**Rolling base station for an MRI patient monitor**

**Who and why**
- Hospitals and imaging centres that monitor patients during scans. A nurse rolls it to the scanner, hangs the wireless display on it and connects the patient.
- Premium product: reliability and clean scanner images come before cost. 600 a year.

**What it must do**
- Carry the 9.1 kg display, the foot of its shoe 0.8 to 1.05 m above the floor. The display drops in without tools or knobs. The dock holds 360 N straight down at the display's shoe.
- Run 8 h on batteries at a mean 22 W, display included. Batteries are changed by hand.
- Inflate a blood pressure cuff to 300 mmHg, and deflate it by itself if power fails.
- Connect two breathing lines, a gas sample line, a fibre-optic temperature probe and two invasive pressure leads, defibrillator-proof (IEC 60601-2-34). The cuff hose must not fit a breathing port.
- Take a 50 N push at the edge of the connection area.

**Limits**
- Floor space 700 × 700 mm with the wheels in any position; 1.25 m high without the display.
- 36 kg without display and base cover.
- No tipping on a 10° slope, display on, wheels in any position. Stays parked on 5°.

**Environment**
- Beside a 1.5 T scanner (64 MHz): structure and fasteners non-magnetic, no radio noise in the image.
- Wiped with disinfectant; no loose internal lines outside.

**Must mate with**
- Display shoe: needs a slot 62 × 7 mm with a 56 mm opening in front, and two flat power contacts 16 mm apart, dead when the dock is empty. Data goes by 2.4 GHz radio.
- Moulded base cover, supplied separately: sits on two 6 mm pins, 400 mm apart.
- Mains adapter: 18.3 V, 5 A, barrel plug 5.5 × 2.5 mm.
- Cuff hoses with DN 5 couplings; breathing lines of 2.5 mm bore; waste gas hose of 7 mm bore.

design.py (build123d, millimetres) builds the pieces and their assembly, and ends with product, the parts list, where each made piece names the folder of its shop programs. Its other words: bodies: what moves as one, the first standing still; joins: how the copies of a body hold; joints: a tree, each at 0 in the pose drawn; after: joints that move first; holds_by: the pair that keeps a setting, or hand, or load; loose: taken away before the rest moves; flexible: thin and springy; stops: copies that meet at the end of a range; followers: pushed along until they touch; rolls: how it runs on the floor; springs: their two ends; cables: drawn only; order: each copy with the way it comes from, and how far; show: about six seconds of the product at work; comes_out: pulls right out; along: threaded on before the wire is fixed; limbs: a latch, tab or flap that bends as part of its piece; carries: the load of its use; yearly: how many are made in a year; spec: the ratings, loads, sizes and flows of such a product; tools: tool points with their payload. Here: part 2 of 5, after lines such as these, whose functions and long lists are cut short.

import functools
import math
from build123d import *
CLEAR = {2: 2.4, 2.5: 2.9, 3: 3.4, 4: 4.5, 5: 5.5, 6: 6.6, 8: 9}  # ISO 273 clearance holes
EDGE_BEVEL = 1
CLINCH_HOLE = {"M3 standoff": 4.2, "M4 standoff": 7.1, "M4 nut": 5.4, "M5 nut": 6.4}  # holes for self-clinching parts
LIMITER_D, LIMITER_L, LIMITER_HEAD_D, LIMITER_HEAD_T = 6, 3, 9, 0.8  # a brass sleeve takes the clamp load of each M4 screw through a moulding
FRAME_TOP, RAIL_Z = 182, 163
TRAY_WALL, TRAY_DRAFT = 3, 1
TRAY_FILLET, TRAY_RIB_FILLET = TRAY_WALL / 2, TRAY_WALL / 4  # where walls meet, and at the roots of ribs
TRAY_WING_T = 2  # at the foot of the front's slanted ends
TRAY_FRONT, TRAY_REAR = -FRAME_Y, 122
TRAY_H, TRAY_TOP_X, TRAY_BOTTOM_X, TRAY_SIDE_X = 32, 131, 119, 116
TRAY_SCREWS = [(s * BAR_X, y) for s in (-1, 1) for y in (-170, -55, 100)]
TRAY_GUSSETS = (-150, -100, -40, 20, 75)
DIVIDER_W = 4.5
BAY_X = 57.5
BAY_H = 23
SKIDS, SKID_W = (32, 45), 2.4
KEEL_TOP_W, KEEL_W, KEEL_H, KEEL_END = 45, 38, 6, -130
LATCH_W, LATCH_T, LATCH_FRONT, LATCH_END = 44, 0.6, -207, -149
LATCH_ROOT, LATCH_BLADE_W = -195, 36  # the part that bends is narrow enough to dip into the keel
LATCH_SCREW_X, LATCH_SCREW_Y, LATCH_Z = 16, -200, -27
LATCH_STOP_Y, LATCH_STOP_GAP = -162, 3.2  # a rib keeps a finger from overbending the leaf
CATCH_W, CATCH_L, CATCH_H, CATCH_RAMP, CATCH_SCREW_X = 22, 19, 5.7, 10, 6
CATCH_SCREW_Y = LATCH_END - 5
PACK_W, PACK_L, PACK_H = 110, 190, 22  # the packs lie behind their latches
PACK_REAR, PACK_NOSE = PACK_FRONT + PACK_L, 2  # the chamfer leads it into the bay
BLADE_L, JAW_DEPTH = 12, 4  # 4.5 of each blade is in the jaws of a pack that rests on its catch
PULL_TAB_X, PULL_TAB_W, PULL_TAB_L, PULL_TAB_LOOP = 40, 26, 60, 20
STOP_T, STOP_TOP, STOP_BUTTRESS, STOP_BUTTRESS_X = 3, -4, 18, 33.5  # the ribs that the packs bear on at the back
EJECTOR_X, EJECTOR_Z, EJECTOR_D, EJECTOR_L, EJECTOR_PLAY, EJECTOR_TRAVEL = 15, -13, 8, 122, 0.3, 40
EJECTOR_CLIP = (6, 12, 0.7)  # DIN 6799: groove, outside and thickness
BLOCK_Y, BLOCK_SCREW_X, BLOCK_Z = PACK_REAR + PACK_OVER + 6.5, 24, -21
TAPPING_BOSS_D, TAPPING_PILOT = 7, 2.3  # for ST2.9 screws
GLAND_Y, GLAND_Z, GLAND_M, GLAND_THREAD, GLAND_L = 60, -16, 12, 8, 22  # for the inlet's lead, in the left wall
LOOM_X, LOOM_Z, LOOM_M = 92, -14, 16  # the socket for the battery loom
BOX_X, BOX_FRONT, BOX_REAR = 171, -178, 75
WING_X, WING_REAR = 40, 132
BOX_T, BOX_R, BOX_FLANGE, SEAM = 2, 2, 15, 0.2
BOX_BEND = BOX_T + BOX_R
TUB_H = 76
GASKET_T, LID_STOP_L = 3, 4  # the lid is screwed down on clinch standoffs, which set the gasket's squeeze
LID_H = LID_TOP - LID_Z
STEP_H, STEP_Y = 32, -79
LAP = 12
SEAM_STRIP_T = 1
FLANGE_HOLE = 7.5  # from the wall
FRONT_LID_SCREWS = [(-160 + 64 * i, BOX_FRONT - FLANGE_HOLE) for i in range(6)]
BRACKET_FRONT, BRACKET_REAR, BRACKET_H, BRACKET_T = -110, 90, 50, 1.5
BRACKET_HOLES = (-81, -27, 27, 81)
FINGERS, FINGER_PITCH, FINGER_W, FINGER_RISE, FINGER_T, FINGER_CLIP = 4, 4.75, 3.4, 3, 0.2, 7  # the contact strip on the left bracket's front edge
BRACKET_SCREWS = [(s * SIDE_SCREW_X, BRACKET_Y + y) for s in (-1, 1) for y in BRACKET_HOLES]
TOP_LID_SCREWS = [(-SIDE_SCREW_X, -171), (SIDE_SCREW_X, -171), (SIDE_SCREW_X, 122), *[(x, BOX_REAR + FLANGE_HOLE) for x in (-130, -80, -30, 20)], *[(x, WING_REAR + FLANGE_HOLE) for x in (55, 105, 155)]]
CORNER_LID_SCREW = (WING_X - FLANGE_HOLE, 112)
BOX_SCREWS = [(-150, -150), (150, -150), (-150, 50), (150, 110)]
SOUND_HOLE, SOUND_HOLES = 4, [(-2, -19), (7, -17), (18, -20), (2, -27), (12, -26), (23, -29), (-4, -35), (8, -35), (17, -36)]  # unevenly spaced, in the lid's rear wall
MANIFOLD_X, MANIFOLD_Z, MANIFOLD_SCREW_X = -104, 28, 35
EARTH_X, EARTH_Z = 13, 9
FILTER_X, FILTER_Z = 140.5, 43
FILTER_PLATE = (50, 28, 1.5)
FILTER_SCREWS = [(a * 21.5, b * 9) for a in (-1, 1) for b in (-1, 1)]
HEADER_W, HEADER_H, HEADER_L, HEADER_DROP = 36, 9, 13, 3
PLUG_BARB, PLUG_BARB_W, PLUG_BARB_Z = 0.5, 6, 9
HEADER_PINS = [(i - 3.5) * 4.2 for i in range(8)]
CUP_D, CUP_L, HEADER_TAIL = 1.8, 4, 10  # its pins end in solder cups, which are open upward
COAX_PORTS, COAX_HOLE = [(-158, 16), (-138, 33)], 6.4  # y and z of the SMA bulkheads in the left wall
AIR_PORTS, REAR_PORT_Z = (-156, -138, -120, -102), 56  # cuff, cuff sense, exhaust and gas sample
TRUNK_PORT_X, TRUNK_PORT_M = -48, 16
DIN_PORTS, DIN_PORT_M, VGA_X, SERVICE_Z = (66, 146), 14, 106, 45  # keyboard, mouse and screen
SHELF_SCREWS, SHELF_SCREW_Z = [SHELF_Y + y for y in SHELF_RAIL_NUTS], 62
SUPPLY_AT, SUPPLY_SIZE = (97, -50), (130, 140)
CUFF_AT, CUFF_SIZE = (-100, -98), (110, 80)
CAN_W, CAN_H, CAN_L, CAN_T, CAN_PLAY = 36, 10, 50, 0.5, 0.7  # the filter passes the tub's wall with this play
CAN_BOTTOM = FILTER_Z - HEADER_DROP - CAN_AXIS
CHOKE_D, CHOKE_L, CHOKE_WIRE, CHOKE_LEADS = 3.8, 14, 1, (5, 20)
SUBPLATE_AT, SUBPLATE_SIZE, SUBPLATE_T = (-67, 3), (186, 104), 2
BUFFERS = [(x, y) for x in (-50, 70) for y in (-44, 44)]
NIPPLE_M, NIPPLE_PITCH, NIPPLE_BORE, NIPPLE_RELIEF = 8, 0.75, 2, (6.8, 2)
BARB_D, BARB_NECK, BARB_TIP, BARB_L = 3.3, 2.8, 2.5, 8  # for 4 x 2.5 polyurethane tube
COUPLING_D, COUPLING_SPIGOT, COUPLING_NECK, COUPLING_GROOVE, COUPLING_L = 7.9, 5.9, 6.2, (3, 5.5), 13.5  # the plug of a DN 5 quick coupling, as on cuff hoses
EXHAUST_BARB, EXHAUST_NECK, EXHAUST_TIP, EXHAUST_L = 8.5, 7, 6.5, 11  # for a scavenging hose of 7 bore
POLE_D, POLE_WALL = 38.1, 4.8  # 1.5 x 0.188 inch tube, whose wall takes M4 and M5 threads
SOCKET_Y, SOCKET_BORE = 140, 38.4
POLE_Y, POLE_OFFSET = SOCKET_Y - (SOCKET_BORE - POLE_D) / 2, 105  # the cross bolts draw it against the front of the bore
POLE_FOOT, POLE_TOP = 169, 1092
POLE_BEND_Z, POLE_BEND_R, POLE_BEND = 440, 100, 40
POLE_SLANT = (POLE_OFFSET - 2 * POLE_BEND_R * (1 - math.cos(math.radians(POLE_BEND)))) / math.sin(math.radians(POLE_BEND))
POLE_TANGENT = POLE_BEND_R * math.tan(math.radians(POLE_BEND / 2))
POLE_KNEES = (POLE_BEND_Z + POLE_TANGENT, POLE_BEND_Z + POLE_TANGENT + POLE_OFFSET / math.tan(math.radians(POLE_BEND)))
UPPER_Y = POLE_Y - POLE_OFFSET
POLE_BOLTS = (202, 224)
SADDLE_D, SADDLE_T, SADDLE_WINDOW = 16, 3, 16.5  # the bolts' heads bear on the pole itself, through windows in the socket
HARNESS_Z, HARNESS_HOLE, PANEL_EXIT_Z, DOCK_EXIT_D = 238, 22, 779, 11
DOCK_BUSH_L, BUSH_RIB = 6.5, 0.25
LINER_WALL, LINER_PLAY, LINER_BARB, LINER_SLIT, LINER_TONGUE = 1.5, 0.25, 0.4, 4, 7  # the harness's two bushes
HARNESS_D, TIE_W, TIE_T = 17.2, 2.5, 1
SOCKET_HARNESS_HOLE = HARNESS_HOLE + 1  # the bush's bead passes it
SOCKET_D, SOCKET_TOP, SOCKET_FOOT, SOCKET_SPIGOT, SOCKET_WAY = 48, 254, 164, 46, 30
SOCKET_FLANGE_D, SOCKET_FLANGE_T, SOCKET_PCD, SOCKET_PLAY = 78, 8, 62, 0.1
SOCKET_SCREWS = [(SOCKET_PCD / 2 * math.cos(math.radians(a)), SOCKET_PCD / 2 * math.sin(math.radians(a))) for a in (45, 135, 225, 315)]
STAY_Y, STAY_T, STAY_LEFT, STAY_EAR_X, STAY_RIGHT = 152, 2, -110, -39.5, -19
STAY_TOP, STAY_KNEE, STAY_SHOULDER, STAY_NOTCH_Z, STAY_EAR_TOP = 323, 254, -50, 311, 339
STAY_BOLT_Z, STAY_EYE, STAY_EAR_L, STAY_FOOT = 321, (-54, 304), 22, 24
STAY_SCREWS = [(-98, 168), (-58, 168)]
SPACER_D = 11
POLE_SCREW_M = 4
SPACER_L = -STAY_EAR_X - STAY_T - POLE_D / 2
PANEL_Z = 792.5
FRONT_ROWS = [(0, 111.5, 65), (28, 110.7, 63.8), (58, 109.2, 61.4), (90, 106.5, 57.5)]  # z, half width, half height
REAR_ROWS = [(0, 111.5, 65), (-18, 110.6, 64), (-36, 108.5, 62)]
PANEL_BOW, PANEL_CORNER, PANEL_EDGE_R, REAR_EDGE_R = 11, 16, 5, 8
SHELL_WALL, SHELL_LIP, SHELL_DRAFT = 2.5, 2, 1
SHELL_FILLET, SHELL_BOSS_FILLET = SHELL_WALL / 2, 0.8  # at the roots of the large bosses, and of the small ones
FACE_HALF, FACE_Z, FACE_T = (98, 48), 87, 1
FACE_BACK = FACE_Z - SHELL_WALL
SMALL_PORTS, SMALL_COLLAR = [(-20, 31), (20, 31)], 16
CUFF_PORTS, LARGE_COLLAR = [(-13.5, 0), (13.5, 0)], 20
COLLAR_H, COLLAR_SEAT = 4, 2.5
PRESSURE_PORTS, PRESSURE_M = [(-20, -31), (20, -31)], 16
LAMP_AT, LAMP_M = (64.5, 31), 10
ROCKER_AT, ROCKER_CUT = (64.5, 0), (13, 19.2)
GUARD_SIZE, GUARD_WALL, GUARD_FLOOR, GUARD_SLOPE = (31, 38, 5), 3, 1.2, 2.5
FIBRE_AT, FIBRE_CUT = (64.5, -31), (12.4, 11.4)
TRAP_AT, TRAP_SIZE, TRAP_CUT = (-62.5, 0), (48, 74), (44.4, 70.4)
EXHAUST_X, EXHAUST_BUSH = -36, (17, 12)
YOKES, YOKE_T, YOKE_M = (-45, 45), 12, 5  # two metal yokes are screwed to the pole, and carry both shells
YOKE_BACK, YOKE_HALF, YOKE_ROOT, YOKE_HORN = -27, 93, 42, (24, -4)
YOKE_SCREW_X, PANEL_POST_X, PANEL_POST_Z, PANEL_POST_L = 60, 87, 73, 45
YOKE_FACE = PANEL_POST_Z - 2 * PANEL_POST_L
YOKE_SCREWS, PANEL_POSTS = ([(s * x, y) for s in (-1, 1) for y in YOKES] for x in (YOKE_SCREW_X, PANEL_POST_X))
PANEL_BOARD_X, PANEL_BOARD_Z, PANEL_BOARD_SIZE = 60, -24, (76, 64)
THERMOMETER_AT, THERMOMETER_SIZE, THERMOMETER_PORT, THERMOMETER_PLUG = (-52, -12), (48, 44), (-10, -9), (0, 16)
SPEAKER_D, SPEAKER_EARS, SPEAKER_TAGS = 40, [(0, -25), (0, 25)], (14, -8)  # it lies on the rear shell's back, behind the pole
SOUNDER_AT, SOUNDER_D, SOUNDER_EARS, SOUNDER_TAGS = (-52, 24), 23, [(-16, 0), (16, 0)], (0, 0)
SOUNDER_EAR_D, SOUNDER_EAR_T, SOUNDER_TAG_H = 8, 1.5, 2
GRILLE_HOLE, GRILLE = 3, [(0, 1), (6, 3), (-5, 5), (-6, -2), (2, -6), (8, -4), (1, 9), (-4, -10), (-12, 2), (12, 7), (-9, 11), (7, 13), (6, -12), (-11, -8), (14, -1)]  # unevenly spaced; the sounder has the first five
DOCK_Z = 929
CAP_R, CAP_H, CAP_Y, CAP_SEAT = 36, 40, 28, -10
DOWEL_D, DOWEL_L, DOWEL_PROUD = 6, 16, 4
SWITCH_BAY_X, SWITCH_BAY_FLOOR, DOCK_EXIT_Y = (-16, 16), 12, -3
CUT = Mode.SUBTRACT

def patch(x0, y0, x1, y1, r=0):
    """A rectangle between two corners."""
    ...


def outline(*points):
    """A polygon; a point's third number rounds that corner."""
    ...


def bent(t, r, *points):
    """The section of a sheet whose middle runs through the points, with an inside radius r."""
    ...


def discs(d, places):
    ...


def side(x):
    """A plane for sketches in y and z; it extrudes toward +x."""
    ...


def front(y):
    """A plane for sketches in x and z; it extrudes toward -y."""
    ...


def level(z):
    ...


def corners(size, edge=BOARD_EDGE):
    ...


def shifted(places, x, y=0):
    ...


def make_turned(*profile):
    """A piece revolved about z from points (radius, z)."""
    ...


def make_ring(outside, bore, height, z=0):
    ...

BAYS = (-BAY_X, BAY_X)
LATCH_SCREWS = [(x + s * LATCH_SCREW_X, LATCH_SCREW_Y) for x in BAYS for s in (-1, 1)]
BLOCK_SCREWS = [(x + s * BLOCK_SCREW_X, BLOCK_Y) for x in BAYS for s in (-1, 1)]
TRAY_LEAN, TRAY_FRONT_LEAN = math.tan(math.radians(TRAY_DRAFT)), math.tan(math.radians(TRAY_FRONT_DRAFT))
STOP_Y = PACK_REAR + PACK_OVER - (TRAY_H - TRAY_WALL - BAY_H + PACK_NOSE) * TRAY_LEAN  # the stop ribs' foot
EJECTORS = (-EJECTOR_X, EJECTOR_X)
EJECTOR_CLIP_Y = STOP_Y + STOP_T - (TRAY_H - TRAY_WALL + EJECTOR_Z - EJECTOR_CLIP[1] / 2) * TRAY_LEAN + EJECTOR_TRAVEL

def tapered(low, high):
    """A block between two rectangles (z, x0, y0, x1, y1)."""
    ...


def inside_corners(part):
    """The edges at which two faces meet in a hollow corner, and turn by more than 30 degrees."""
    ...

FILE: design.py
@functools.cache
def tray_hull():
    """The tray's outside; z = 0 is the frame's underside."""
    lean, floor, wall, foot = TRAY_H * TRAY_LEAN, -TRAY_H, TRAY_WALL, TRAY_FRONT + TRAY_H * TRAY_FRONT_LEAN
    edge = TRAY_TOP_X - (TRAY_TOP_X - TRAY_BOTTOM_X) * wall / TRAY_H
    right = [(TRAY_SIDE_X, floor, wall + TRAY_FILLET), (TRAY_SIDE_X + lean - wall * TRAY_LEAN, -wall, TRAY_FILLET), (edge, -wall), (TRAY_TOP_X, 0)]
    with BuildPart() as hull:
        extrude(front(TRAY_REAR) * outline(*right, *[(-p[0], *p[1:]) for p in reversed(right)]), TRAY_REAR - TRAY_FRONT)
        extrude(side(0) * outline((TRAY_FRONT, 0), (foot, floor), (TRAY_REAR - lean, floor, wall + TRAY_FILLET), (TRAY_REAR, 0)), 2 * TRAY_TOP_X, both=True, mode=Mode.INTERSECT)
        add(tapered((floor, -TRAY_BOTTOM_X, foot, TRAY_BOTTOM_X, foot + TRAY_WING_T), (0, -TRAY_TOP_X, TRAY_FRONT, TRAY_TOP_X, foot + TRAY_WING_T + lean)))
        for y in TRAY_GUSSETS:
            add(tapered((floor, -TRAY_BOTTOM_X, y - 0.8, TRAY_BOTTOM_X, y + 0.8), (0, -TRAY_TOP_X, y - 1.2, TRAY_TOP_X, y + 1.2)))
        fillet(inside_corners(hull.part), TRAY_RIB_FILLET)
        for x in BAYS:  # the keels give the latches room to bend
            add(tapered((floor - KEEL_H, x - KEEL_W / 2, foot + KEEL_H * TRAY_FRONT_LEAN, x + KEEL_W / 2, KEEL_END - KEEL_H), (floor, x - KEEL_TOP_W / 2, foot, x + KEEL_TOP_W / 2, KEEL_END)))
        fillet(inside_corners(hull.part), TRAY_FILLET)
    return hull.part


@functools.cache
def tray_moulding():
    wall, floor = TRAY_WALL, TRAY_WALL - TRAY_H
    lean, inside, fore, aft = -floor * TRAY_LEAN, TRAY_SIDE_X - wall, TRAY_FRONT - floor * TRAY_FRONT_LEAN + wall, TRAY_REAR - wall
    with BuildPart() as tray:
        add(tray_hull())
        for s in (-1, 1):
            add(tapered((floor, s * DIVIDER_W / 2, fore, s * inside, aft - lean), (0, s * (DIVIDER_W / 2 - lean), fore - lean, s * (inside + lean), aft)), mode=CUT)
            mouth = (BAY_H + floor) * TRAY_LEAN
            extrude(front(fore + 1) * outline((s * (DIVIDER_W / 2 + mouth), -BAY_H), (s * (inside - mouth), -BAY_H), (s * (inside + lean), 0), (s * (DIVIDER_W / 2 - lean), 0)), 2 * wall, mode=CUT)
        add(tapered((floor, -DIVIDER_W, STOP_Y + STOP_BUTTRESS, DIVIDER_W, aft - lean), (0, -DIVIDER_W, STOP_Y + STOP_T, DIVIDER_W, aft)), mode=CUT)  # the divider ends behind the packs
        for x in BAYS:
            add(tapered((floor - KEEL_H, x - KEEL_W / 2 + 1.7, fore + KEEL_H * TRAY_FRONT_LEAN, x + KEEL_W / 2 - 1.7, KEEL_END - KEEL_H - 1.3), (floor, x - KEEL_TOP_W / 2 + 1.7, fore, x + KEEL_TOP_W / 2 - 1.7, KEEL_END - 1.3)), mode=CUT)
        fillet([edge for edge in inside_corners(tray.part) if edge.center().Z < -BAY_H - 1 or edge.center().Y > fore + 1], TRAY_FILLET)
        inner, outer, slim = BAY_X - SKIDS[0], BAY_X + SKIDS[0], (STOP_TOP - floor) * TRAY_LEAN
        for x0, x1 in ((-inner - 1.5, inner + 1.5), (outer - 1.5, inside + 1), (-inside - 1, 1.5 - outer)):  # the stop ribs, on both sides of the connectors
            add(tapered((floor, x0, STOP_Y, x1, STOP_Y + STOP_T), (STOP_TOP, x0 + slim, STOP_Y + slim, x1 - slim, STOP_Y + STOP_T - slim)))
        for x in (bay + s * STOP_BUTTRESS_X for bay in BAYS for s in (-1, 1)):  # and their buttresses
            add(tapered((floor, x - SKID_W / 2, STOP_Y + 1, x + SKID_W / 2, STOP_Y + STOP_BUTTRESS), (STOP_TOP - 1, x - SKID_W / 2 + slim, STOP_Y + 1, x + SKID_W / 2 - slim, STOP_Y + STOP_T + 1)))
        fillet([edge for edge in inside_corners(tray.part) if edge.center().Y > 0], TRAY_RIB_FILLET)
        half, r = SKID_W / 2, TRAY_RIB_FILLET
        skid = outline((-half - 2 * r, floor), (-half, floor, r), (0.2 - half, -BAY_H), (half - 0.2, -BAY_H), (half, floor, r), (half + 2 * r, floor), (half + 2 * r, floor - 1), (-half - 2 * r, floor - 1))
        for x in BAYS:
            for at in (x + s * offset for s in (-1, 1) for offset in SKIDS):  # the pack slides on these
                extrude(front(STOP_Y + 1) * Pos(at, 0) * skid, STOP_Y + 2 - fore)
            add(tapered((floor - KEEL_H, x - 12, LATCH_STOP_Y - 1, x + 12, LATCH_STOP_Y + 1), (LATCH_Z - LATCH_STOP_GAP, x - 11.8, LATCH_STOP_Y - 0.8, x + 11.8, LATCH_STOP_Y + 0.8)))
        for places, base, top in ((LATCH_SCREWS, floor - KEEL_H, LATCH_Z), (BLOCK_SCREWS, floor, BLOCK_Z)):
            extrude(level(base) * discs(TAPPING_BOSS_D, places), top - base, taper=TRAY_DRAFT)
            extrude(level(top) * discs(TAPPING_PILOT, places), -7.5, mode=CUT)
        fillet([edge for edge in inside_corners(tray.part) if abs(edge.center().Y - LATCH_STOP_Y) < 2 and edge.center().Z < floor - 1 or edge.is_closed and edge.radius > TAPPING_PILOT], TRAY_RIB_FILLET)
        extrude(discs(LIMITER_D, TRAY_SCREWS), -wall, mode=CUT)
    return tray.part


GLAND = Location((-TRAY_SIDE_X - (TRAY_H + GLAND_Z) * TRAY_LEAN, GLAND_Y, GLAND_Z), (0, -90 - TRAY_DRAFT, 0))
LOOM_SOCKET = Location((LOOM_X, TRAY_REAR + LOOM_Z * TRAY_LEAN, LOOM_Z), (-90 - TRAY_DRAFT, 0, 0))
TRAY_PORTS = [(GLAND, GLAND_M + 0.2), (LOOM_SOCKET, LOOM_M + 0.2)]


def make_battery_tray():
    with BuildPart() as tray:
        add(tray_moulding())
        for place, d in TRAY_PORTS:
            with Locations(place):
                Cylinder(d / 2, 4 * TRAY_WALL, mode=CUT)
        extrude(front(TRAY_REAR) * discs(EJECTOR_D + EJECTOR_PLAY, [(x, EJECTOR_Z) for x in EJECTORS]), TRAY_REAR - STOP_Y, mode=CUT)
    return tray.part


def make_ejector():
    """A rod that runs in the stop rib and the rear wall. Its spring bears on an E-clip, and pushes the unlatched pack out; z = 0 is its nose."""
    r, neck, groove = EJECTOR_D / 2, EJECTOR_CLIP[0] / 2, EJECTOR_CLIP_Y - PACK_REAR
    end = groove + EJECTOR_CLIP[2] + 0.05
    return make_turned((0, 0), (r - 1, 0), (r, 1), (r, groove), (neck, groove), (neck, end), (r, end), (r, EJECTOR_L - 1), (r - 1, EJECTOR_L), (0, EJECTOR_L))


def make_latch_leaf():
    """y is as in the tray."""
    with BuildPart() as leaf:
        right = [(LATCH_W / 2, LATCH_FRONT, 2), (LATCH_W / 2, LATCH_ROOT, 1), (LATCH_BLADE_W / 2, LATCH_ROOT, 2), (LATCH_BLADE_W / 2, LATCH_END, 2)]
        extrude(outline(*right, *[(-x, y, r) for x, y, r in reversed(right)]), LATCH_T)
        extrude(discs(3.2, [(s * LATCH_SCREW_X, LATCH_SCREW_Y) for s in (-1, 1)]), LATCH_T, mode=CUT)
        extrude(discs(CLEAR[2.5], [(s * CATCH_SCREW_X, CATCH_SCREW_Y) for s in (-1, 1)]), LATCH_T, mode=CUT)
    return leaf.part


CATCH_SECTION = [(-CATCH_L, 0), (0, 0), (0, CATCH_H), (CATCH_RAMP - CATCH_L, CATCH_H), (-CATCH_L, 1.5)]


def make_latch_catch():
    """The pack rides up its ramp and drops in behind it; y = 0 is the square face."""
    with BuildPart() as catch:
        extrude(side(0) * outline(*CATCH_SECTION), CATCH_W / 2, both=True)
        extrude(discs(2.5, [(s * CATCH_SCREW_X, CATCH_SCREW_Y - LATCH_END) for s in (-1, 1)]), CATCH_H, mode=CUT)
    return catch.part


def make_battery_pack():
    """y = 0 is its front. Its pull tab ends just inside the bay's mouth, and the ejector brings the tab's loop out; the blades enter slots at the back and meet its contacts there."""
    with BuildPart() as pack:
        extrude(front(0) * patch(-PACK_W / 2, 0, PACK_W / 2, PACK_H, 3), -PACK_L)
        chamfer(pack.faces().sort_by(Axis.Y)[-1].edges(), PACK_NOSE)
        with BuildSketch(level(PACK_H - 3)):
            add(patch(PULL_TAB_X - PULL_TAB_W / 2, -PULL_TAB_L, PULL_TAB_X + PULL_TAB_W / 2, PULL_TAB_W, PULL_TAB_W / 2 - 1))
            add(discs(PULL_TAB_LOOP, [(PULL_TAB_X, PULL_TAB_W / 2 - PULL_TAB_L)]), mode=CUT)
        extrude(amount=1)
        for x in (-8, 0, 8):
            extrude(front(PACK_L) * patch(x - 1.3, 4, x + 1.3, 13), JAW_DEPTH, mode=CUT)
            extrude(front(PACK_L) * patch(x - 0.4, 4, x + 0.4, 13), BLADE_L + 1, mode=CUT)  # its sprung jaws pinch the blade
    return pack.part


def make_contact_block():
    """Three gilded blades toward -y, and their solder tags behind."""
    with BuildPart() as block:
        extrude(patch(-BLOCK_SCREW_X - 5, -6, BLOCK_SCREW_X + 5, 6, 2), 3)
        extrude(patch(-17, -6, 17, 6), 14)
        extrude(discs(3.2, [(-BLOCK_SCREW_X, 0), (BLOCK_SCREW_X, 0)]), 3, mode=CUT)
        for x in (-8, 0, 8):
            extrude(front(-6) * patch(x - 0.4, 4, x + 0.4, 10), BLADE_L)
            extrude(front(6) * patch(x - 0.4, 5.6, x + 0.4, 8.4), -3)
    return block.part


# ---------------------------------------------------------------- electronics box
# Tub and lid are each folded from one blank; the wing's inner wall is a piece of its own.
# A strip is soldered in behind each corner seam, and the solder fills the reliefs at its ends.

def box_wall(plane, way, height, root, span, flange, lip=None):
    """One wall with its root bend and its flange. On the plane x points outward from the wall's outer face, and its normal runs along the wall;
    root, span, flange and lip are the ends of the root bend, the wall, the flange's bend and the flange."""
    t, b = BOX_T, BOX_BEND
    with BuildPart() as wall:
        for section, (start, end) in (
                (bent(t, BOX_R, (-b - 2, way * t / 2), (-t / 2, way * t / 2), (-t / 2, way * (b + 1))), root),
                (patch(-t, way * b, 0, way * (height - b)), span),
                (bent(t, BOX_R, (-t / 2, way * (height - b - 1)), (-t / 2, way * (height - t / 2)), (BOX_R + 1, way * (height - t / 2))), flange),
                (patch(BOX_R, way * (height - t), BOX_FLANGE, way * height), lip or flange)):
            extrude(plane.offset(start) * section, end - start, dir=plane.z_dir)
    return wall.part


def facing(x, y, outward):
    """The plane of a wall that faces that way; lengths along it run to its right, seen from inside."""
    return Plane(origin=(x, y, 0), x_dir=outward, z_dir=Vector(outward).cross(Vector(0, 0, 1)))


def box_half(way, height, fore):
    """Base, side walls and rear walls of the tub (way 1) or the lid (way -1); the base's flat ends at y = fore."""
    t, b, f = BOX_T, BOX_BEND, BOX_FLANGE
    x, inner, lip = BOX_X - b, BOX_X - t - SEAM, BOX_X + BOX_R - SEAM
    rear, wing, notch = BOX_REAR - b, WING_REAR - b, WING_X - SEAM
    with BuildPart() as half:
        extrude(outline((-x, fore), (x, fore), (x, wing), (WING_X + t, wing), (WING_X + t, rear - t), (notch, rear - t), (notch, rear), (-x, rear)), way * t)
        for corner in ((-x, fore), (x, fore), (x, wing), (-x, rear)):  # corner reliefs
            extrude(patch(corner[0] - 1, corner[1] - 1, corner[0] + 1, corner[1] + 1), way * t, mode=CUT)
        add(box_wall(facing(-BOX_X, 0, (-1, 0, 0)), way, height, (fore + 1, rear - 1), (fore - b, BOX_REAR), (BOX_FRONT, BOX_REAR), (BOX_FRONT - f, BOX_REAR + f)))
        add(box_wall(facing(BOX_X, 0, (1, 0, 0)), way, height, (1 - wing, -fore - 1), (-WING_REAR, b - fore), (-WING_REAR, -BOX_FRONT), (-WING_REAR - f, f - BOX_FRONT)))
        add(box_wall(facing(0, BOX_REAR, (0, 1, 0)), way, height, (1 - x, notch), (-inner, notch), (-inner, notch), (-lip, notch)))
        add(box_wall(facing(0, WING_REAR, (0, 1, 0)), way, height, (WING_X + t + SEAM, x - 1), (WING_X + t + SEAM, inner), (WING_X + t + SEAM, inner), (WING_X - BOX_R + SEAM, lip)))
    return half.part


def make_tub():
    t, inner, lip = BOX_T, BOX_X - BOX_T - SEAM, BOX_X + BOX_R - SEAM
    with BuildPart() as tub:
        add(box_half(1, TUB_H, BOX_FRONT + BOX_BEND))
        root = BOX_X - BOX_BEND - 1
        add(box_wall(facing(0, BOX_FRONT, (0, -1, 0)), 1, TUB_H, (-root, root), (-inner, inner), (-inner, inner), (-lip, lip)))
        extrude(level(TUB_H) * discs(CLINCH_HOLE["M3 standoff"], TOP_LID_SCREWS + BRACKET_SCREWS), -t, mode=CUT)
        extrude(level(TUB_H) * discs(CLEAR[3], FRONT_LID_SCREWS), -t, mode=CUT)
        extrude(discs(CLINCH_HOLE["M5 nut"], BOX_SCREWS), t, mode=CUT)
        extrude(discs(CLINCH_HOLE["M3 standoff"], shifted(corners(SUPPLY_SIZE), *SUPPLY_AT) + shifted(corners(CUFF_SIZE), *CUFF_AT)), t, mode=CUT)
        extrude(discs(CLINCH_HOLE["M4 standoff"], shifted(BUFFERS, *SUBPLATE_AT)), t, mode=CUT)
        with BuildSketch(front(BOX_FRONT)):
            add(discs(CLEAR[3], [(MANIFOLD_X + s * MANIFOLD_SCREW_X, MANIFOLD_Z) for s in (-1, 1)] + shifted(FILTER_SCREWS, FILTER_X, FILTER_Z)))
            add(discs(CLINCH_HOLE["M4 nut"], [(EARTH_X, EARTH_Z)]))
            with Locations((FILTER_X, CAN_BOTTOM + CAN_H / 2)):
                RectangleRounded(CAN_W + 2 * CAN_PLAY, CAN_H + 2 * CAN_PLAY, 1)
        extrude(amount=-t, mode=CUT)
        extrude(side(-BOX_X) * discs(COAX_HOLE, COAX_PORTS), t, mode=CUT)
        for x in (-BOX_X, BOX_X - t):
            extrude(side(x) * discs(CLEAR[4], [(y, SHELF_SCREW_Z) for y in SHELF_SCREWS]), t, mode=CUT)
        extrude(front(BOX_REAR) * discs(NIPPLE_M + 0.2, [(x, REAR_PORT_Z) for x in AIR_PORTS]), t, mode=CUT)
        extrude(front(BOX_REAR) * discs(TRUNK_PORT_M + 0.2, [(TRUNK_PORT_X, REAR_PORT_Z)]), t, mode=CUT)
        with BuildSketch(front(WING_REAR)):
            add(discs(DIN_PORT_M + 0.2, [(x, SERVICE_Z) for x in DIN_PORTS]))
            with Locations((VGA_X, SERVICE_Z)):  # D-subminiature cut-out, shell size E
                add(outline((-9.7, 5.2, 2), (-8, -5.2, 2), (8, -5.2, 2), (9.7, 5.2, 2)))
                add(discs(3.2, [(-12.5, 0), (12.5, 0)]))
        extrude(amount=t, mode=CUT)
    return tub.part


def make_lid():
    t, b, inner, lip = BOX_T, BOX_BEND, BOX_X - BOX_T - SEAM, BOX_X + BOX_R - SEAM
    flange, step = t / 2 - LID_H, -STEP_H - t / 2
    with BuildPart() as lid:
        add(box_half(-1, LID_H, STEP_Y + b))
        extrude(side(0) * bent(t, BOX_R, (STEP_Y + b + 2, -t / 2), (STEP_Y + t / 2, -t / 2), (STEP_Y + t / 2, -b - 1)), BOX_X - b - 1, both=True)
        extrude(side(0) * bent(t, BOX_R, (STEP_Y + t / 2, -b), (STEP_Y + t / 2, step), (BOX_FRONT + t / 2, step), (BOX_FRONT + t / 2, flange), (BOX_FRONT - BOX_FLANGE, flange)), inner, both=True)
        extrude(level(-LID_H) * patch(-lip, BOX_FRONT - BOX_FLANGE, lip, BOX_FRONT - BOX_R), t)
        for x in (-BOX_X, BOX_X - t):  # the side walls run on under the step
            extrude(side(x) * outline((BOX_FRONT, b - LID_H), (STEP_Y + 1, b - LID_H), (STEP_Y + 1, -STEP_H), (BOX_FRONT, -STEP_H, b)), t)
        extrude(level(-LID_H) * discs(CLEAR[3], TOP_LID_SCREWS + BRACKET_SCREWS), t, mode=CUT)
        extrude(level(-LID_H) * discs(CLINCH_HOLE["M3 standoff"], FRONT_LID_SCREWS), t, mode=CUT)
        extrude(front(BOX_REAR) * discs(SOUND_HOLE, SOUND_HOLES), t, mode=CUT)
    return lid.part


def make_wing_wall(way, height, hole):
    """Laps on the base of the tub (way 1) or the lid (way -1). Its x = 0 is its outer face; y and z are as in the tub or lid."""
    t, b = BOX_T, BOX_BEND
    with BuildPart() as wall:
        extrude(front(WING_REAR - b) * bent(t, BOX_R, (b + LAP, way * 1.5 * t), (t / 2, way * 1.5 * t), (t / 2, way * (t + b + 1))), WING_REAR - BOX_REAR - b + t)
        extrude(side(0) * patch(BOX_REAR - t, way * (t + b), WING_REAR, way * (height - b)), t)
        top = BOX_REAR + BOX_FLANGE + SEAM
        extrude(front(WING_REAR) * bent(t, BOX_R, (t / 2, way * (height - b - 1)), (t / 2, way * (height - t / 2)), (-BOX_FLANGE, way * (height - t / 2))), WING_REAR - top)
        extrude(level(way * height) * patch(-BOX_FLANGE, top, -BOX_R, WING_REAR + BOX_FLANGE), -way * t)
        extrude(side(0) * patch(BOX_REAR - t, way * (height - b), top - t, way * height), t)
        extrude(level(way * height) * discs(hole, [(CORNER_LID_SCREW[0] - WING_X, CORNER_LID_SCREW[1])]), -way * t, mode=CUT)
    return wall.part


def make_seam_strip(height):
    """Lies on a side wall, with its edge y = 0 against the next wall."""
    with BuildPart() as strip:
        extrude(patch(0, 0, height - 2 * BOX_BEND, LAP), SEAM_STRIP_T)
    return strip.part


def make_step_strip():
    """Follows the lid's step along a side wall; its x and y are the lid's y and z."""
    riser, tread, fore, top, foot = STEP_Y + BOX_T, -STEP_H - BOX_T, BOX_FRONT + BOX_T, -BOX_BEND, BOX_BEND - LID_H
    with BuildPart() as strip:
        extrude(outline((riser, top), (riser, tread, BOX_BEND), (fore, tread, BOX_R), (fore, foot), (fore + LAP, foot), (fore + LAP, tread - LAP, BOX_R), (riser + LAP, tread - LAP, LAP), (riser + LAP, top)), SEAM_STRIP_T)
    return strip.part


def box_plan(grow):
    x, fore = BOX_X + grow, BOX_FRONT - grow
    return outline((-x, fore, 2), (x, fore, 2), (x, WING_REAR + grow, 2), (WING_X - grow, WING_REAR + grow, 2), (WING_X - grow, BOX_REAR + grow, 2), (-x, BOX_REAR + grow, 2))


LID_SCREW_HOLES = FRONT_LID_SCREWS + TOP_LID_SCREWS + BRACKET_SCREWS + [CORNER_LID_SCREW]


def make_lid_gasket():
    """Conductive foam, drawn free; the lid squeezes it by a third."""
    with BuildPart() as gasket:
        extrude(box_plan(BOX_FLANGE - 0.5), GASKET_T)
        extrude(box_plan(1), GASKET_T, mode=CUT)
        extrude(discs(CLINCH_HOLE["M3 standoff"] + 0.3, LID_SCREW_HOLES), GASKET_T, mode=CUT)
    return gasket.part


def make_side_bracket():
    """Carries the base cover; x = 0 is its outer face."""
    t, length = BRACKET_T, BRACKET_REAR - BRACKET_FRONT
    with BuildPart() as bracket:
        extrude(front(0) * bent(t, t, (-t / 2, BRACKET_H), (-t / 2, t / 2), (BOX_R + 0.5 - BOX_FLANGE, t / 2)), length / 2, both=True)
        fillet(bracket.edges().filter_by(Axis.X).group_by(Axis.Z)[-1], 3)
        extrude(discs(CLEAR[3], [(FLANGE_HOLE - BOX_FLANGE, y) for y in BRACKET_HOLES]), t, mode=CUT)
        extrude(side(0) * discs(CLEAR[4], [(y, BRACKET_H - 12) for y in BRACKET_HOLES[::3]]), -t, mode=CUT)  # for the cover's screws
    return bracket.part

def make_finger_strip():
    """Clips on a bracket's edge y = 0, whose outer face is x = 0; its fingers bow inward."""
    t, inner = FINGER_T, BRACKET_T + FINGER_T
    with BuildPart() as strip:
        with BuildSketch():
            add(patch(-t, -t, inner, FINGER_CLIP))
            add(patch(0, 0, BRACKET_T, FINGER_CLIP), mode=CUT)
        extrude(amount=FINGERS * FINGER_PITCH)
        with BuildSketch(*[level((k + 0.5) * FINGER_PITCH) for k in range(FINGERS)]):
            with Locations((inner, FINGER_RISE)):
                Circle(FINGER_RISE)
                Circle(FINGER_RISE - t, mode=CUT)
            add(patch(inner, 0, inner + FINGER_RISE, FINGER_CLIP), mode=Mode.INTERSECT)
        extrude(amount=FINGER_W / 2, both=True)
    return strip.part


def make_solder_cup(length):
    """A pin along -z whose end is open toward +y, so that a wire is laid in."""
    with BuildPart() as cup:
        extrude(discs(CUP_D, [(0, 0)]), -length)
        extrude(level(-length) * discs(CHOKE_WIRE + 0.04, [(0, 0)]), CUP_L + 0.3, mode=CUT)
        extrude(level(-length) * patch(-CUP_D, 0, CUP_D, CUP_D), CUP_L + 0.3, mode=CUT)
    return cup.part


def make_filter_plate():
    """The battery connector's tinned plate; z points out of the box."""
    w, h, t = FILTER_PLATE
    with BuildPart() as plate:
        extrude(patch(-w / 2, -h / 2, w / 2, h / 2, 2), t)
        extrude(discs(CLEAR[3], FILTER_SCREWS), t, mode=CUT)
        extrude(patch(1.5 - HEADER_W / 2, -2.5 - HEADER_DROP, HEADER_W / 2 - 1.5, 2.5 - HEADER_DROP), t, mode=CUT)
    return plate.part


def make_filter_header():
    """Stands on the plate, with its pins through it."""
    with BuildPart() as header:
        extrude(patch(-HEADER_W / 2, -HEADER_H / 2, HEADER_W / 2, HEADER_H / 2), HEADER_L)
        extrude(level(2) * patch(1 - HEADER_W / 2, 1 - HEADER_H / 2, HEADER_W / 2 - 1, HEADER_H / 2 - 1), HEADER_L, mode=CUT)
        extrude(front(0) * patch(-PLUG_BARB_W / 2 - 0.3, PLUG_BARB_Z - 3.5, PLUG_BARB_W / 2 + 0.3, PLUG_BARB_Z + 0.1), HEADER_H, both=True, mode=CUT)  # the plug latches here
        extrude(patch(1.5 - HEADER_W / 2, -2.5, HEADER_W / 2 - 1.5, 2.5), -4)
        with Locations(*[(x, 0) for x in HEADER_PINS]):
            add(make_solder_cup(HEADER_TAIL))
    return header.part


def make_battery_plug():
    """Its origin is the header's; the wires leave downward."""
    with BuildPart() as plug:
        x, y = HEADER_W / 2 - 1.05, HEADER_H / 2 - 1.05
        extrude(level(2) * patch(-x, -y, x, y), HEADER_L - 2)
        for s in (-1, 1):
            extrude(side(0) * outline((s * y, PLUG_BARB_Z - 3), (s * (y + PLUG_BARB), PLUG_BARB_Z - 0.5), (s * (y + PLUG_BARB), PLUG_BARB_Z), (s * y, PLUG_BARB_Z)), PLUG_BARB_W / 2, both=True)
        extrude(level(HEADER_L) * patch(-HEADER_W / 2, -14, HEADER_W / 2, HEADER_H / 2, 1), 9)
        extrude(level(HEADER_L + 8.5) * patch(-HEADER_W / 2, 1, HEADER_W / 2, 2), 1, mode=CUT)
    return plug.part


# ---------------------------------------------------------------- pole

def pole_holes():
    """Every hole as (height above the floor, y, the way that it faces, diameter, tapped, through both walls)."""
    return [
        *[(z, POLE_Y, (0, 1, 0), CLEAR[6], False, True) for z in POLE_BOLTS],
        (HARNESS_Z, POLE_Y, (-1, 0, 0), HARNESS_HOLE, False, False),
        (STAY_BOLT_Z, POLE_Y, (-1, 0, 0), POLE_SCREW_M, True, False),
        (PANEL_EXIT_Z, UPPER_Y, (0, -1, 0), HARNESS_HOLE, False, False),
        *[(PANEL_Z + y, UPPER_Y, (0, 1, 0), YOKE_M, True, False) for y in YOKES],
        (DOCK_Z + DOCK_EXIT_Y, UPPER_Y, (0, -1, 0), DOCK_EXIT_D, False, False),
        (DOCK_Z + CAP_Y, UPPER_Y, (0, -1, 0), DOWEL_D + 0.2, False, False),
    ]


def make_pole():
    """Three straights, and two bends between them."""
    lower, upper = POLE_BEND_Z - POLE_FOOT, POLE_KNEES[1] + POLE_TANGENT - POLE_FOOT
    bends = (Axis((0, -POLE_BEND_R, lower), (1, 0, 0)), Axis((0, POLE_BEND_R - POLE_OFFSET, upper), (-1, 0, 0)))
    with BuildPart() as pole:
        with BuildSketch():
            Circle(POLE_D / 2)
            Circle(POLE_D / 2 - POLE_WALL, mode=CUT)
        extrude(amount=lower)
        for bend, straight in zip(bends, (POLE_SLANT, POLE_TOP - POLE_FOOT - upper)):
            revolve(pole.faces().filter_by(GeomType.PLANE).sort_by(Axis.Z)[-1], bend, POLE_BEND)
            extrude(pole.faces().filter_by(GeomType.PLANE).sort_by(Axis.Z)[-1], straight)
        for z, y, way, d, _, through in pole_holes():
            extrude(Plane(origin=(0, y - POLE_Y, z - POLE_FOOT), z_dir=way) * discs(d, [(0, 0)]), POLE_D, both=through, mode=CUT)
    return pole.part


def make_pole_cap():
    """Its ribs are moulded 1 mm over the bore, and drawn as they lie pressed in."""
    r, bore = POLE_D / 2, POLE_D / 2 - POLE_WALL
    ribs = [p for z in (-11, -7, -3) for p in ((bore - 1, z - 1.5), (bore, z), (bore, z + 0.8), (bore - 1, z + 0.8))]
    return make_turned((0, 0), (bore - 3, 0), (bore - 3, -13), (bore - 1, -13), *ribs, (bore - 1, 0), (r, 0), (r, 1.5, 1), (r / 2, 4.4, 30), (0, 4.8))


def make_dock_bush():
    """A rubber lining for the hole that the dock's leads pass; two ribs grip the hole, and z = 0 is under its flange."""
    r, bore = DOCK_EXIT_D / 2, DOCK_EXIT_D / 2 - 1.2
    ribs = [p for z in (-1.5, -3.3) for p in ((r, z), (r + BUSH_RIB, z), (r, z - 1.2))]
    return make_turned((bore, 1.5, 0.4), (r + 0.4, 1.5, 0.4), (r + 0.4, 0), (r, 0), *ribs, (r - 0.4, -DOCK_BUSH_L), (bore, -DOCK_BUSH_L))


LINER_R = HARNESS_HOLE / 2 - 0.02  # it springs out against the hole


def tongue_section(r):
    with BuildSketch() as section:
        Circle(r)
        Circle(LINER_R - LINER_WALL, mode=CUT)
        add(patch(-r, -r, r, 2 * LINER_WALL - LINER_R), mode=Mode.INTERSECT)
    return section.sketch


def make_harness_bush(outside):
    """Lines the harness's hole from a tube of that outside into the pole's bore, and follows both. It is slit, so it goes round the threaded harness and snaps in.
    The harness is tied to its tongue. z = 0 is on the pole's axis."""
    bore, r = POLE_D - 2 * POLE_WALL, outside / 2

    def tube(d):
        return front(0) * discs(d, [(0, 0)])

    with BuildPart() as bush:
        extrude(discs(2 * LINER_R, [(0, 0)]), r)
        with BuildPart():  # the flange
            extrude(discs(SOCKET_HARNESS_HOLE + 2 * LINER_WALL, [(0, 0)]), outside)
            extrude(tube(outside + 2 * LINER_PLAY), outside, both=True, mode=CUT)
        extrude(tube(outside + 2 * LINER_PLAY + 2 * LINER_WALL), outside, both=True, mode=Mode.INTERSECT)
        with BuildPart():  # the bead inside the pole
            extrude(discs(HARNESS_HOLE + 2 * LINER_BARB, [(0, 0)]), r)
            extrude(tube(bore - 2 * LINER_PLAY), outside, both=True, mode=Mode.INTERSECT)
        extrude(tube(bore - 2 * LINER_PLAY - 2 * LINER_WALL), outside, both=True, mode=CUT)
        extrude(discs(2 * (LINER_R - LINER_WALL), [(0, 0)]), outside, mode=CUT)
        extrude(level(r) * tongue_section(LINER_R), LINER_TONGUE)
        extrude(level(r + LINER_TONGUE) * tongue_section(LINER_R + TIE_T), LINER_WALL)  # the lip that keeps the tie on
        extrude(patch(-LINER_SLIT / 2, 0, LINER_SLIT / 2, outside), outside, mode=CUT)
    return bush.part


def make_cable_tie():
    """As it lies drawn tight round the harness and a bush's tongue."""
    rise = LINER_R - HARNESS_D / 2
    with BuildPart() as tie:
        with BuildSketch():
            for r, mode in ((TIE_T, Mode.ADD), (0, CUT)):
                with BuildSketch(mode=mode):
                    Circle(LINER_R + r)
                    add(patch(-HARNESS_D, LINER_R - rise + r, HARNESS_D, HARNESS_D), mode=CUT)
            add(patch(-2, LINER_R - rise, 2, LINER_R - rise + 3.5))
        extrude(amount=TIE_W)
    return tie.part


def make_saddle(tube):
    """A saddle washer; z = 0 is on the crown of the tube that it fits."""
    with BuildPart() as saddle:
        add(make_ring(SADDLE_D, CLEAR[6], 2 * SADDLE_T, -SADDLE_T))
        extrude(front(0) * discs(tube, [(0, -tube / 2)]), SADDLE_D, both=True, mode=CUT)
    return saddle.part


def make_pole_socket():
    """z = 0 is the flange's underside."""
    foot, top, floor = (z - FRAME_TOP for z in (SOCKET_FOOT, SOCKET_TOP, POLE_FOOT))
    r, spigot, bore, flange = SOCKET_D / 2, (SOCKET_SPIGOT - SOCKET_PLAY) / 2, SOCKET_BORE / 2, SOCKET_FLANGE_D / 2
    with BuildPart() as socket:
        add(make_turned((SOCKET_WAY / 2, foot), (spigot - 1, foot), (spigot, foot + 1), (spigot, 0), (flange, 0), (flange, SOCKET_FLANGE_T), (r, SOCKET_FLANGE_T), (r, top - 1), (r - 1, top),
                        (bore + 1, top), (bore, top - 1), (bore, floor), (SOCKET_WAY / 2, floor)))
        extrude(discs(CLEAR[8], SOCKET_SCREWS), SOCKET_FLANGE_T, mode=CUT)
        for d, way in ((CLEAR[6], 1), (SADDLE_WINDOW, -1)):
            extrude(front(0) * discs(d, [(0, z - FRAME_TOP) for z in POLE_BOLTS]), way * SOCKET_D, mode=CUT)
        extrude(side(0) * discs(SOCKET_HARNESS_HOLE, [(0, HARNESS_Z - FRAME_TOP)]), -SOCKET_D, mode=CUT)
    return socket.part


def make_pole_stay():
    """A gusset that steadies the pole and backs the base cover. y = 0 is its front face, z = 0 the deck."""
    t, ear, notch = STAY_T, STAY_EAR_X, STAY_NOTCH_Z - FRAME_TOP
    top, clear = STAY_TOP - FRAME_TOP, SOCKET_TOP - FRAME_TOP + 4
    with BuildPart() as stay:
        extrude(front(t) * outline((STAY_LEFT, 2 * t), (ear - 3, 2 * t), (ear - 3, clear), (STAY_RIGHT, clear + 22, 3), (STAY_RIGHT, notch, 2), (ear - 2 * t, notch), (ear - 2 * t, notch + t), (ear - t, notch + t),
                                   (ear - t, top), (STAY_SHOULDER, top), (STAY_LEFT, STAY_KNEE - FRAME_TOP)), t)
        extrude(side(STAY_LEFT) * bent(t, t, (t / 2, 3 * t), (t / 2, t / 2), (STAY_FOOT, t / 2)), ear - 3 - STAY_LEFT)
        extrude(level(notch + t) * bent(t, t, (ear - 2 * t, t / 2), (ear + t / 2, t / 2), (ear + t / 2, -2 * t)), top - notch - t)
        extrude(side(ear) * outline((-t, notch + t), (-t, STAY_EAR_TOP - FRAME_TOP, 3), (-STAY_EAR_L, STAY_EAR_TOP - FRAME_TOP, 3), (-STAY_EAR_L, notch + t, 3)), t)
        extrude(side(ear) * discs(CLEAR[POLE_SCREW_M], [(POLE_Y - STAY_Y, STAY_BOLT_Z - FRAME_TOP)]), t, mode=CUT)
        extrude(front(t) * discs(CLEAR[4], [(STAY_EYE[0], STAY_EYE[1] - FRAME_TOP)]), t, mode=CUT)
        extrude(discs(CLEAR[5], shifted(STAY_SCREWS, 0, -STAY_Y)), t, mode=CUT)
    return stay.part


def make_stay_spacer():
    r, bore = SPACER_D / 2, CLEAR[POLE_SCREW_M] / 2
    return make_turned((bore, 0), (r - 0.5, 0), (r, 0.5), (r, SPACER_L - 0.5), (r - 0.5, SPACER_L), (bore, SPACER_L))


# ---------------------------------------------------------------- connector panel

def panel_outline(half_w, half_h, corner):
    """Straight above and below, bowed at the ends."""
    x = half_w - PANEL_BOW
    with BuildSketch() as sketch:
        with BuildLine():
            for s in (-1, 1):
                Line((s * x, s * half_h), (-s * x, s * half_h))
                ThreePointArc((s * x, -half_h), (s * half_w, 0), (s * x, half_h))
        make_face()
        fillet(sketch.vertices(), corner)
    return sketch.sketch


def face_outline(grow=0):
    return panel_outline(FACE_HALF[0] + grow, FACE_HALF[1] + grow, PANEL_CORNER - 8 + grow)


@functools.cache
def shell_body(way, wall=0):
    """The outside of the front (way 1) or rear (way -1) shell, or with a wall the room inside it."""
    rows, edge = (FRONT_ROWS, PANEL_EDGE_R) if way > 0 else (REAR_ROWS, REAR_EDGE_R)
    with BuildPart() as body:
        loft([level(z - way * wall * (z == rows[-1][0])) * panel_outline(w - wall, h - wall, PANEL_CORNER - wall) for z, w, h in rows])
        fillet(body.faces().sort_by(Axis.Z)[-1 if way > 0 else 0].edges(), edge - wall)
    return body.part


def shell_rim(inset):
    return panel_outline(FRONT_ROWS[0][1] - inset, FRONT_ROWS[0][2] - inset, PANEL_CORNER - inset)


def shell_notches():
    """Where the pole and the exhaust bush pass between the shells."""
    with BuildPart() as notches:
        for y in (FRONT_ROWS[0][2] + 5, 10 - FRONT_ROWS[0][2]):
            extrude(front(y) * discs(POLE_D + 0.6, [(0, 0)]), 15)
        extrude(front(10 - FRONT_ROWS[0][2]) * discs(EXHAUST_BUSH[1] + 0.2, [(EXHAUST_X, 0)]), 15)
    return notches.part


def face_holes(spare=0):
    """The openings of the faceplate; with spare, those of the shell behind it, which leave the catches room."""
    with BuildSketch() as holes:
        add(discs(NIPPLE_M + 0.2, SMALL_PORTS + CUFF_PORTS))
        add(discs(PRESSURE_M + 0.2, PRESSURE_PORTS))
        add(discs(LAMP_M + 0.2, [LAMP_AT]))
        for at, (w, h) in ((ROCKER_AT, ROCKER_CUT), (FIBRE_AT, FIBRE_CUT), (TRAP_AT, TRAP_CUT)):
            with Locations(at):
                RectangleRounded(w + spare, h + spare, 0.3 + spare / 2)
    return holes.sketch


@functools.cache
def front_shell_room():
    with BuildPart() as room:
        add(shell_body(1, SHELL_WALL))
        extrude(level(FACE_BACK) * face_outline(SHELL_WALL - 0.3), 2 * SHELL_WALL, taper=-SHELL_DRAFT, mode=CUT)
        extrude(shell_rim(SHELL_WALL / 2 - 0.05), SHELL_LIP + 0.2, taper=3)  # the rebate for the rear shell's lip
        extrude(level(PANEL_POST_Z) * discs(9, PANEL_POSTS), FACE_Z - PANEL_POST_Z, taper=-SHELL_DRAFT, mode=CUT)
        extrude(level(PANEL_POST_Z) * discs(5, PANEL_POSTS), 6)  # for a heat-set insert M4 x 6
        extrude(level(PANEL_POST_Z + 6) * discs(4.6, PANEL_POSTS), FACE_BACK - PANEL_POST_Z - 6, taper=SHELL_DRAFT)
    return room.part


def front_shell_openings():
    with BuildPart() as openings:
        extrude(level(FACE_Z) * face_outline(), 2 * SHELL_WALL, taper=-5)
        extrude(level(FACE_BACK) * face_holes(3), SHELL_WALL)
    return openings.part


def make_front_shell():
    with BuildPart() as shell:
        add(shell_body(1))
        for void in (front_shell_room(), front_shell_openings(), shell_notches()):
            add(void, mode=CUT)
    return shell.part


REAR_FLOOR = REAR_ROWS[-1][0] + SHELL_WALL
PANEL_POLE_SCREWS, BOSS_BORE = [(0, y) for y in YOKES], 10
SOUNDER_SCREWS = SPEAKER_EARS + shifted(SOUNDER_EARS, *SOUNDER_AT)
PANEL_BOARD_SCREWS = shifted(corners(PANEL_BOARD_SIZE), PANEL_BOARD_X) + shifted(corners(THERMOMETER_SIZE), *THERMOMETER_AT)


@functools.cache
def rear_shell_room():
    """Its bosses are."""
    with BuildPart() as room:
        add(shell_body(-1, SHELL_WALL))
        extrude(level(YOKE_BACK) * discs(BOSS_BORE + 4, PANEL_POSTS + PANEL_POLE_SCREWS), REAR_FLOOR - 1 - YOKE_BACK, taper=-SHELL_DRAFT, mode=CUT)
        fillet(room.edges(Select.NEW), SHELL_FILLET)
        for places, top in ((PANEL_BOARD_SCREWS + SOUNDER_SCREWS, PANEL_BOARD_Z), (YOKE_SCREWS, YOKE_BACK)):
            extrude(level(top) * discs(TAPPING_BOSS_D - 0.5, places), REAR_FLOOR - 1 - top, taper=-SHELL_DRAFT, mode=CUT)
            fillet(room.edges(Select.NEW), SHELL_BOSS_FILLET)
            extrude(level(top) * discs(TAPPING_PILOT + 0.1, places), REAR_FLOOR - top, taper=0.6)
    return room.part


def rear_shell_openings():
    """The pole's screws pass right through their bosses, and bear on the yokes."""
    back = REAR_ROWS[-1][0] - 1
    with BuildPart() as openings:
        for places, top in ((PANEL_POSTS, YOKE_BACK - LIMITER_L), (PANEL_POLE_SCREWS, YOKE_BACK)):
            extrude(level(top) * discs(BOSS_BORE, places), back - top, taper=-SHELL_DRAFT)
        extrude(level(YOKE_BACK) * discs(LIMITER_D, PANEL_POSTS), -LIMITER_L)
        extrude(level(REAR_FLOOR) * discs(GRILLE_HOLE, GRILLE + shifted(GRILLE[:5], *SOUNDER_AT)), back - REAR_FLOOR, taper=-SHELL_DRAFT)
    return openings.part


def rear_shell_lip():
    with BuildPart() as lip:
        extrude(shell_rim(SHELL_WALL / 2 + 0.05), SHELL_LIP, taper=3)
        extrude(shell_rim(SHELL_WALL), SHELL_LIP, mode=CUT)
        extrude(patch(-POLE_D / 2 - 1, -100, POLE_D / 2 + 1, 100), SHELL_LIP, mode=CUT)
        extrude(patch(EXHAUST_X - EXHAUST_BUSH[1] / 2 - 1, -100, EXHAUST_X + EXHAUST_BUSH[1] / 2 + 1, 0), SHELL_LIP, mode=CUT)
    return lip.part


def make_rear_shell():
    with BuildPart() as shell:
        add(shell_body(-1))
        for void in (rear_shell_room(), rear_shell_openings(), shell_notches()):
            add(void, mode=CUT)
        add(rear_shell_lip())
    return shell.part


YOKE_HOLES = [(0, CLEAR[YOKE_M]), *[(s * x, d) for s in (-1, 1) for x, d in ((YOKE_SCREW_X, CLEAR[3]), (PANEL_POST_X, CLEAR[4]))]]  # x and diameter


def make_panel_yoke():
    """Its seat is screwed on the back of the pole, and the front shell's posts stand on its ends: a hand's load reaches the pole through metal. Axes as for the panel."""
    right = [(YOKE_HALF, YOKE_BACK, 1), (YOKE_HALF, YOKE_FACE, 1), (YOKE_ROOT, YOKE_FACE, 10), (*YOKE_HORN, 3)]
    with BuildPart() as yoke:
        with BuildSketch(front(0)):
            add(outline(*right, *[(-x, z, r) for x, z, r in reversed(right)]))
            Circle(POLE_D / 2, mode=CUT)  # seat for 38.1 mm tube
        extrude(amount=YOKE_T / 2, both=True)
        for x, d in YOKE_HOLES:
            extrude(discs(d, [(x, 0)]), YOKE_BACK, mode=CUT)
    return yoke.part


def make_sounder(d, ears, tags):
    """A piezo diaphragm in a case, with no magnet. Its open face z = 0 lies on the shell round its holes."""
    seat = PANEL_BOARD_Z - REAR_FLOOR
    with BuildPart() as sounder:
        extrude(discs(d, [(0, 0)]), seat + SOUNDER_EAR_T)
        with BuildSketch(level(seat)):
            SlotCenterPoint((0, 0), ears[1], SOUNDER_EAR_D)
            add(discs(3.2, ears), mode=CUT)
        extrude(amount=SOUNDER_EAR_T)
        extrude(discs(d - 4, [(0, 0)]), 3, mode=CUT)
        extrude(level(seat + SOUNDER_EAR_T) * discs(1, [(tags[0], tags[1] + s) for s in (-1, 1)]), SOUNDER_TAG_H)
    return sounder.part


def make_faceplate():
    with BuildPart() as plate:
        extrude(face_outline(-0.4), FACE_T)
        extrude(face_holes(), FACE_T, mode=CUT)
    return plate.part


def over_corners(across):
    return across / math.cos(math.radians(30))


def collar_recess(head):
    """The next drill in steps of 0.5 that clears a port's hexagon."""
    return math.ceil(2 * over_corners(head[0]) + 0.5) / 2


def make_collar(d, head):
    """The white ring round an air port; the port's hexagon stands out of it for the spanner."""
    r, seat = d / 2, collar_recess(head) / 2
    return make_turned((NIPPLE_M / 2 + 0.1, 0), (r, 0), (r, COLLAR_H - 1), (r - 1, COLLAR_H), (seat, COLLAR_H), (seat, COLLAR_SEAT), (NIPPLE_M / 2 + 0.1, COLLAR_SEAT))


def barb(z, way):
    """The profile of a hose barb that starts at z, from its root to its tip."""
    return [(BARB_NECK / 2, z), (BARB_NECK / 2, z + way * (BARB_L - 4)), (BARB_D / 2, z + way * (BARB_L - 4)), (BARB_D / 2, z + way * (BARB_L - 3)), (BARB_TIP / 2, z + way * BARB_L)]


def make_nipple(thread, head, nose):
    """An air fitting from hexagon bar that bears on z = 0, with an M8 x 0.75 shank and a barb below; nose is its profile above the head."""
    r, (neck, relief), (across, height) = NIPPLE_M / 2, NIPPLE_RELIEF, head
    shank = [(r - 0.5, -thread), (r, 0.5 - thread), (r, -relief), (neck / 2, -relief), (neck / 2, 0)]
    crown = [(across / 2 + 1, 0), (across / 2 + 1, height - 0.6), (across / 2 - 0.2, height)]
    with BuildPart() as nipple:
        add(make_turned((NIPPLE_BORE / 2, -thread - BARB_L), *barb(-thread, -1)[::-1], *shank, *crown, *shifted(nose, 0, height), (NIPPLE_BORE / 2, height + nose[-1][1])))
        with BuildSketch():
            RegularPolygon(across / 2, 6, major_radius=False)
        extrude(amount=thread + height + nose[-1][1] + BARB_L, both=True, mode=Mode.INTERSECT)
    return nipple.part


BARB_NOSE = barb(0, 1)  # on the breathing ports, and on the feed-throughs, whose long narrow bore passes air, but no radio wave
COUPLING_NOSE = [(d / 2, z) for d, z in (  # the cuff hose's socket latches in the groove and seals on the spigot; no breathing line fits it
    (COUPLING_D, 0), (COUPLING_D, COUPLING_GROOVE[0]), (COUPLING_NECK, COUPLING_GROOVE[0]), (COUPLING_NECK, COUPLING_GROOVE[1]), (COUPLING_D, COUPLING_GROOVE[1]), (COUPLING_D, 7),
    (COUPLING_SPIGOT, 8.5), (COUPLING_SPIGOT, COUPLING_L - 0.5), (COUPLING_SPIGOT - 1, COUPLING_L))]
EXHAUST_NOSE = [(EXHAUST_NECK / 2, 0), (EXHAUST_NECK / 2, 4), (EXHAUST_BARB / 2, 4), (EXHAUST_BARB / 2, 5), (EXHAUST_TIP / 2, EXHAUST_L)]
BUSH_FLANGE, BUSH_GROOVE = 2.5, 3


def make_exhaust_bush():
    """Caught by its groove between the shells; z = 0 is its outer face."""
    r, groove, h = EXHAUST_BUSH[0] / 2, EXHAUST_BUSH[1] / 2, 2 * BUSH_FLANGE + BUSH_GROOVE
    return make_turned((NIPPLE_M / 2 + 0.1, 0), (r, 0), (r, -BUSH_FLANGE), (groove, -BUSH_FLANGE), (groove, BUSH_FLANGE - h), (r, BUSH_FLANGE - h), (r, -h), (NIPPLE_M / 2 + 0.1, -h))


def guard_sketches():
    """Its outline, its well and the switch's opening."""
    x, y = GUARD_SIZE[0] / 2, GUARD_SIZE[1] / 2
    with BuildSketch() as opening:
        RectangleRounded(ROCKER_CUT[0] + 0.5, ROCKER_CUT[1] + 0.5, 1.1)
        RectangleRounded(8.4, ROCKER_CUT[1] + 1.4, 1.1)  # the switch's wedges pass here
    return patch(-x, -y, x, y, 2), patch(GUARD_WALL - x, GUARD_WALL - y, x - GUARD_WALL, y - GUARD_WALL, 2.5), opening.sketch


def make_rocker_guard():
    rim, well, opening = guard_sketches()
    with BuildPart() as guard:
        extrude(rim, GUARD_SIZE[2])
        chamfer(guard.faces().sort_by(Axis.Z)[-1].edges(), EDGE_BEVEL)
        for s in (-1, 1):  # the cheeks slope down at both ends
            y, top = s * GUARD_SIZE[1] / 2, GUARD_SIZE[2]
            extrude(side(0) * outline((y, top - GUARD_SLOPE), (y, top), (y - s * GUARD_SLOPE, top)), GUARD_SIZE[0], both=True, mode=CUT)
        extrude(level(GUARD_FLOOR) * well, GUARD_SIZE[2], mode=CUT)
        extrude(opening, GUARD_FLOOR, mode=CUT)
    return guard.part


def catches(half, grip, width):
    """A pair of snap wedges on a body's ends at y = +-half, which catch behind a panel as thick as grip."""
    with BuildPart() as pair:
        for s in (-1, 1):
            extrude(side(0) * outline((s * (half - 0.2), -grip), (s * (half + 0.7), -grip), (s * (half + 0.7), -grip - 0.6), (s * (half - 0.2), -grip - 5)), width / 2, both=True)
    return pair.part


def make_lamp_bezel():
    return make_turned((0, -22), (LAMP_M / 2, -22), (LAMP_M / 2, 0), (6, 0), (6, 1), (5, 1.8), (4.2, 1.8), (4.2, 0), (0, 0))


def make_lamp_lens():
    return make_turned((0, 0), (4.2, 0), (4.2, 3.1, 2.5), (0, 3.1))


def make_pressure_socket():
    """All plastic, as is its nut: the patient's contacts are over 10 from the faceplate and the shell's lining, along any surface."""
    r = PRESSURE_M / 2
    return make_turned((0, -16), (r, -16), (r, 0), (10.5, 0), (10.5, 1.2), (9.3, 2.4), (7.4, 2.4), (7.4, 1), (6.4, 0), (6.4, -11), (0, -11))


def make_pressure_insert():
    """Six sockets in a keyed white insulator."""
    with BuildPart() as insert:
        extrude(level(-11) * discs(11, [(0, 0)]), 10)
        extrude(level(-11) * patch(-1, 4.4, 1, 6), 10, mode=CUT)
        extrude(level(-11) * discs(12.8, [(0, 0)]), 3)
        with Locations(level(-1)), PolarLocations(3.2, 6):
            Hole(0.5, 6)
    return insert.part
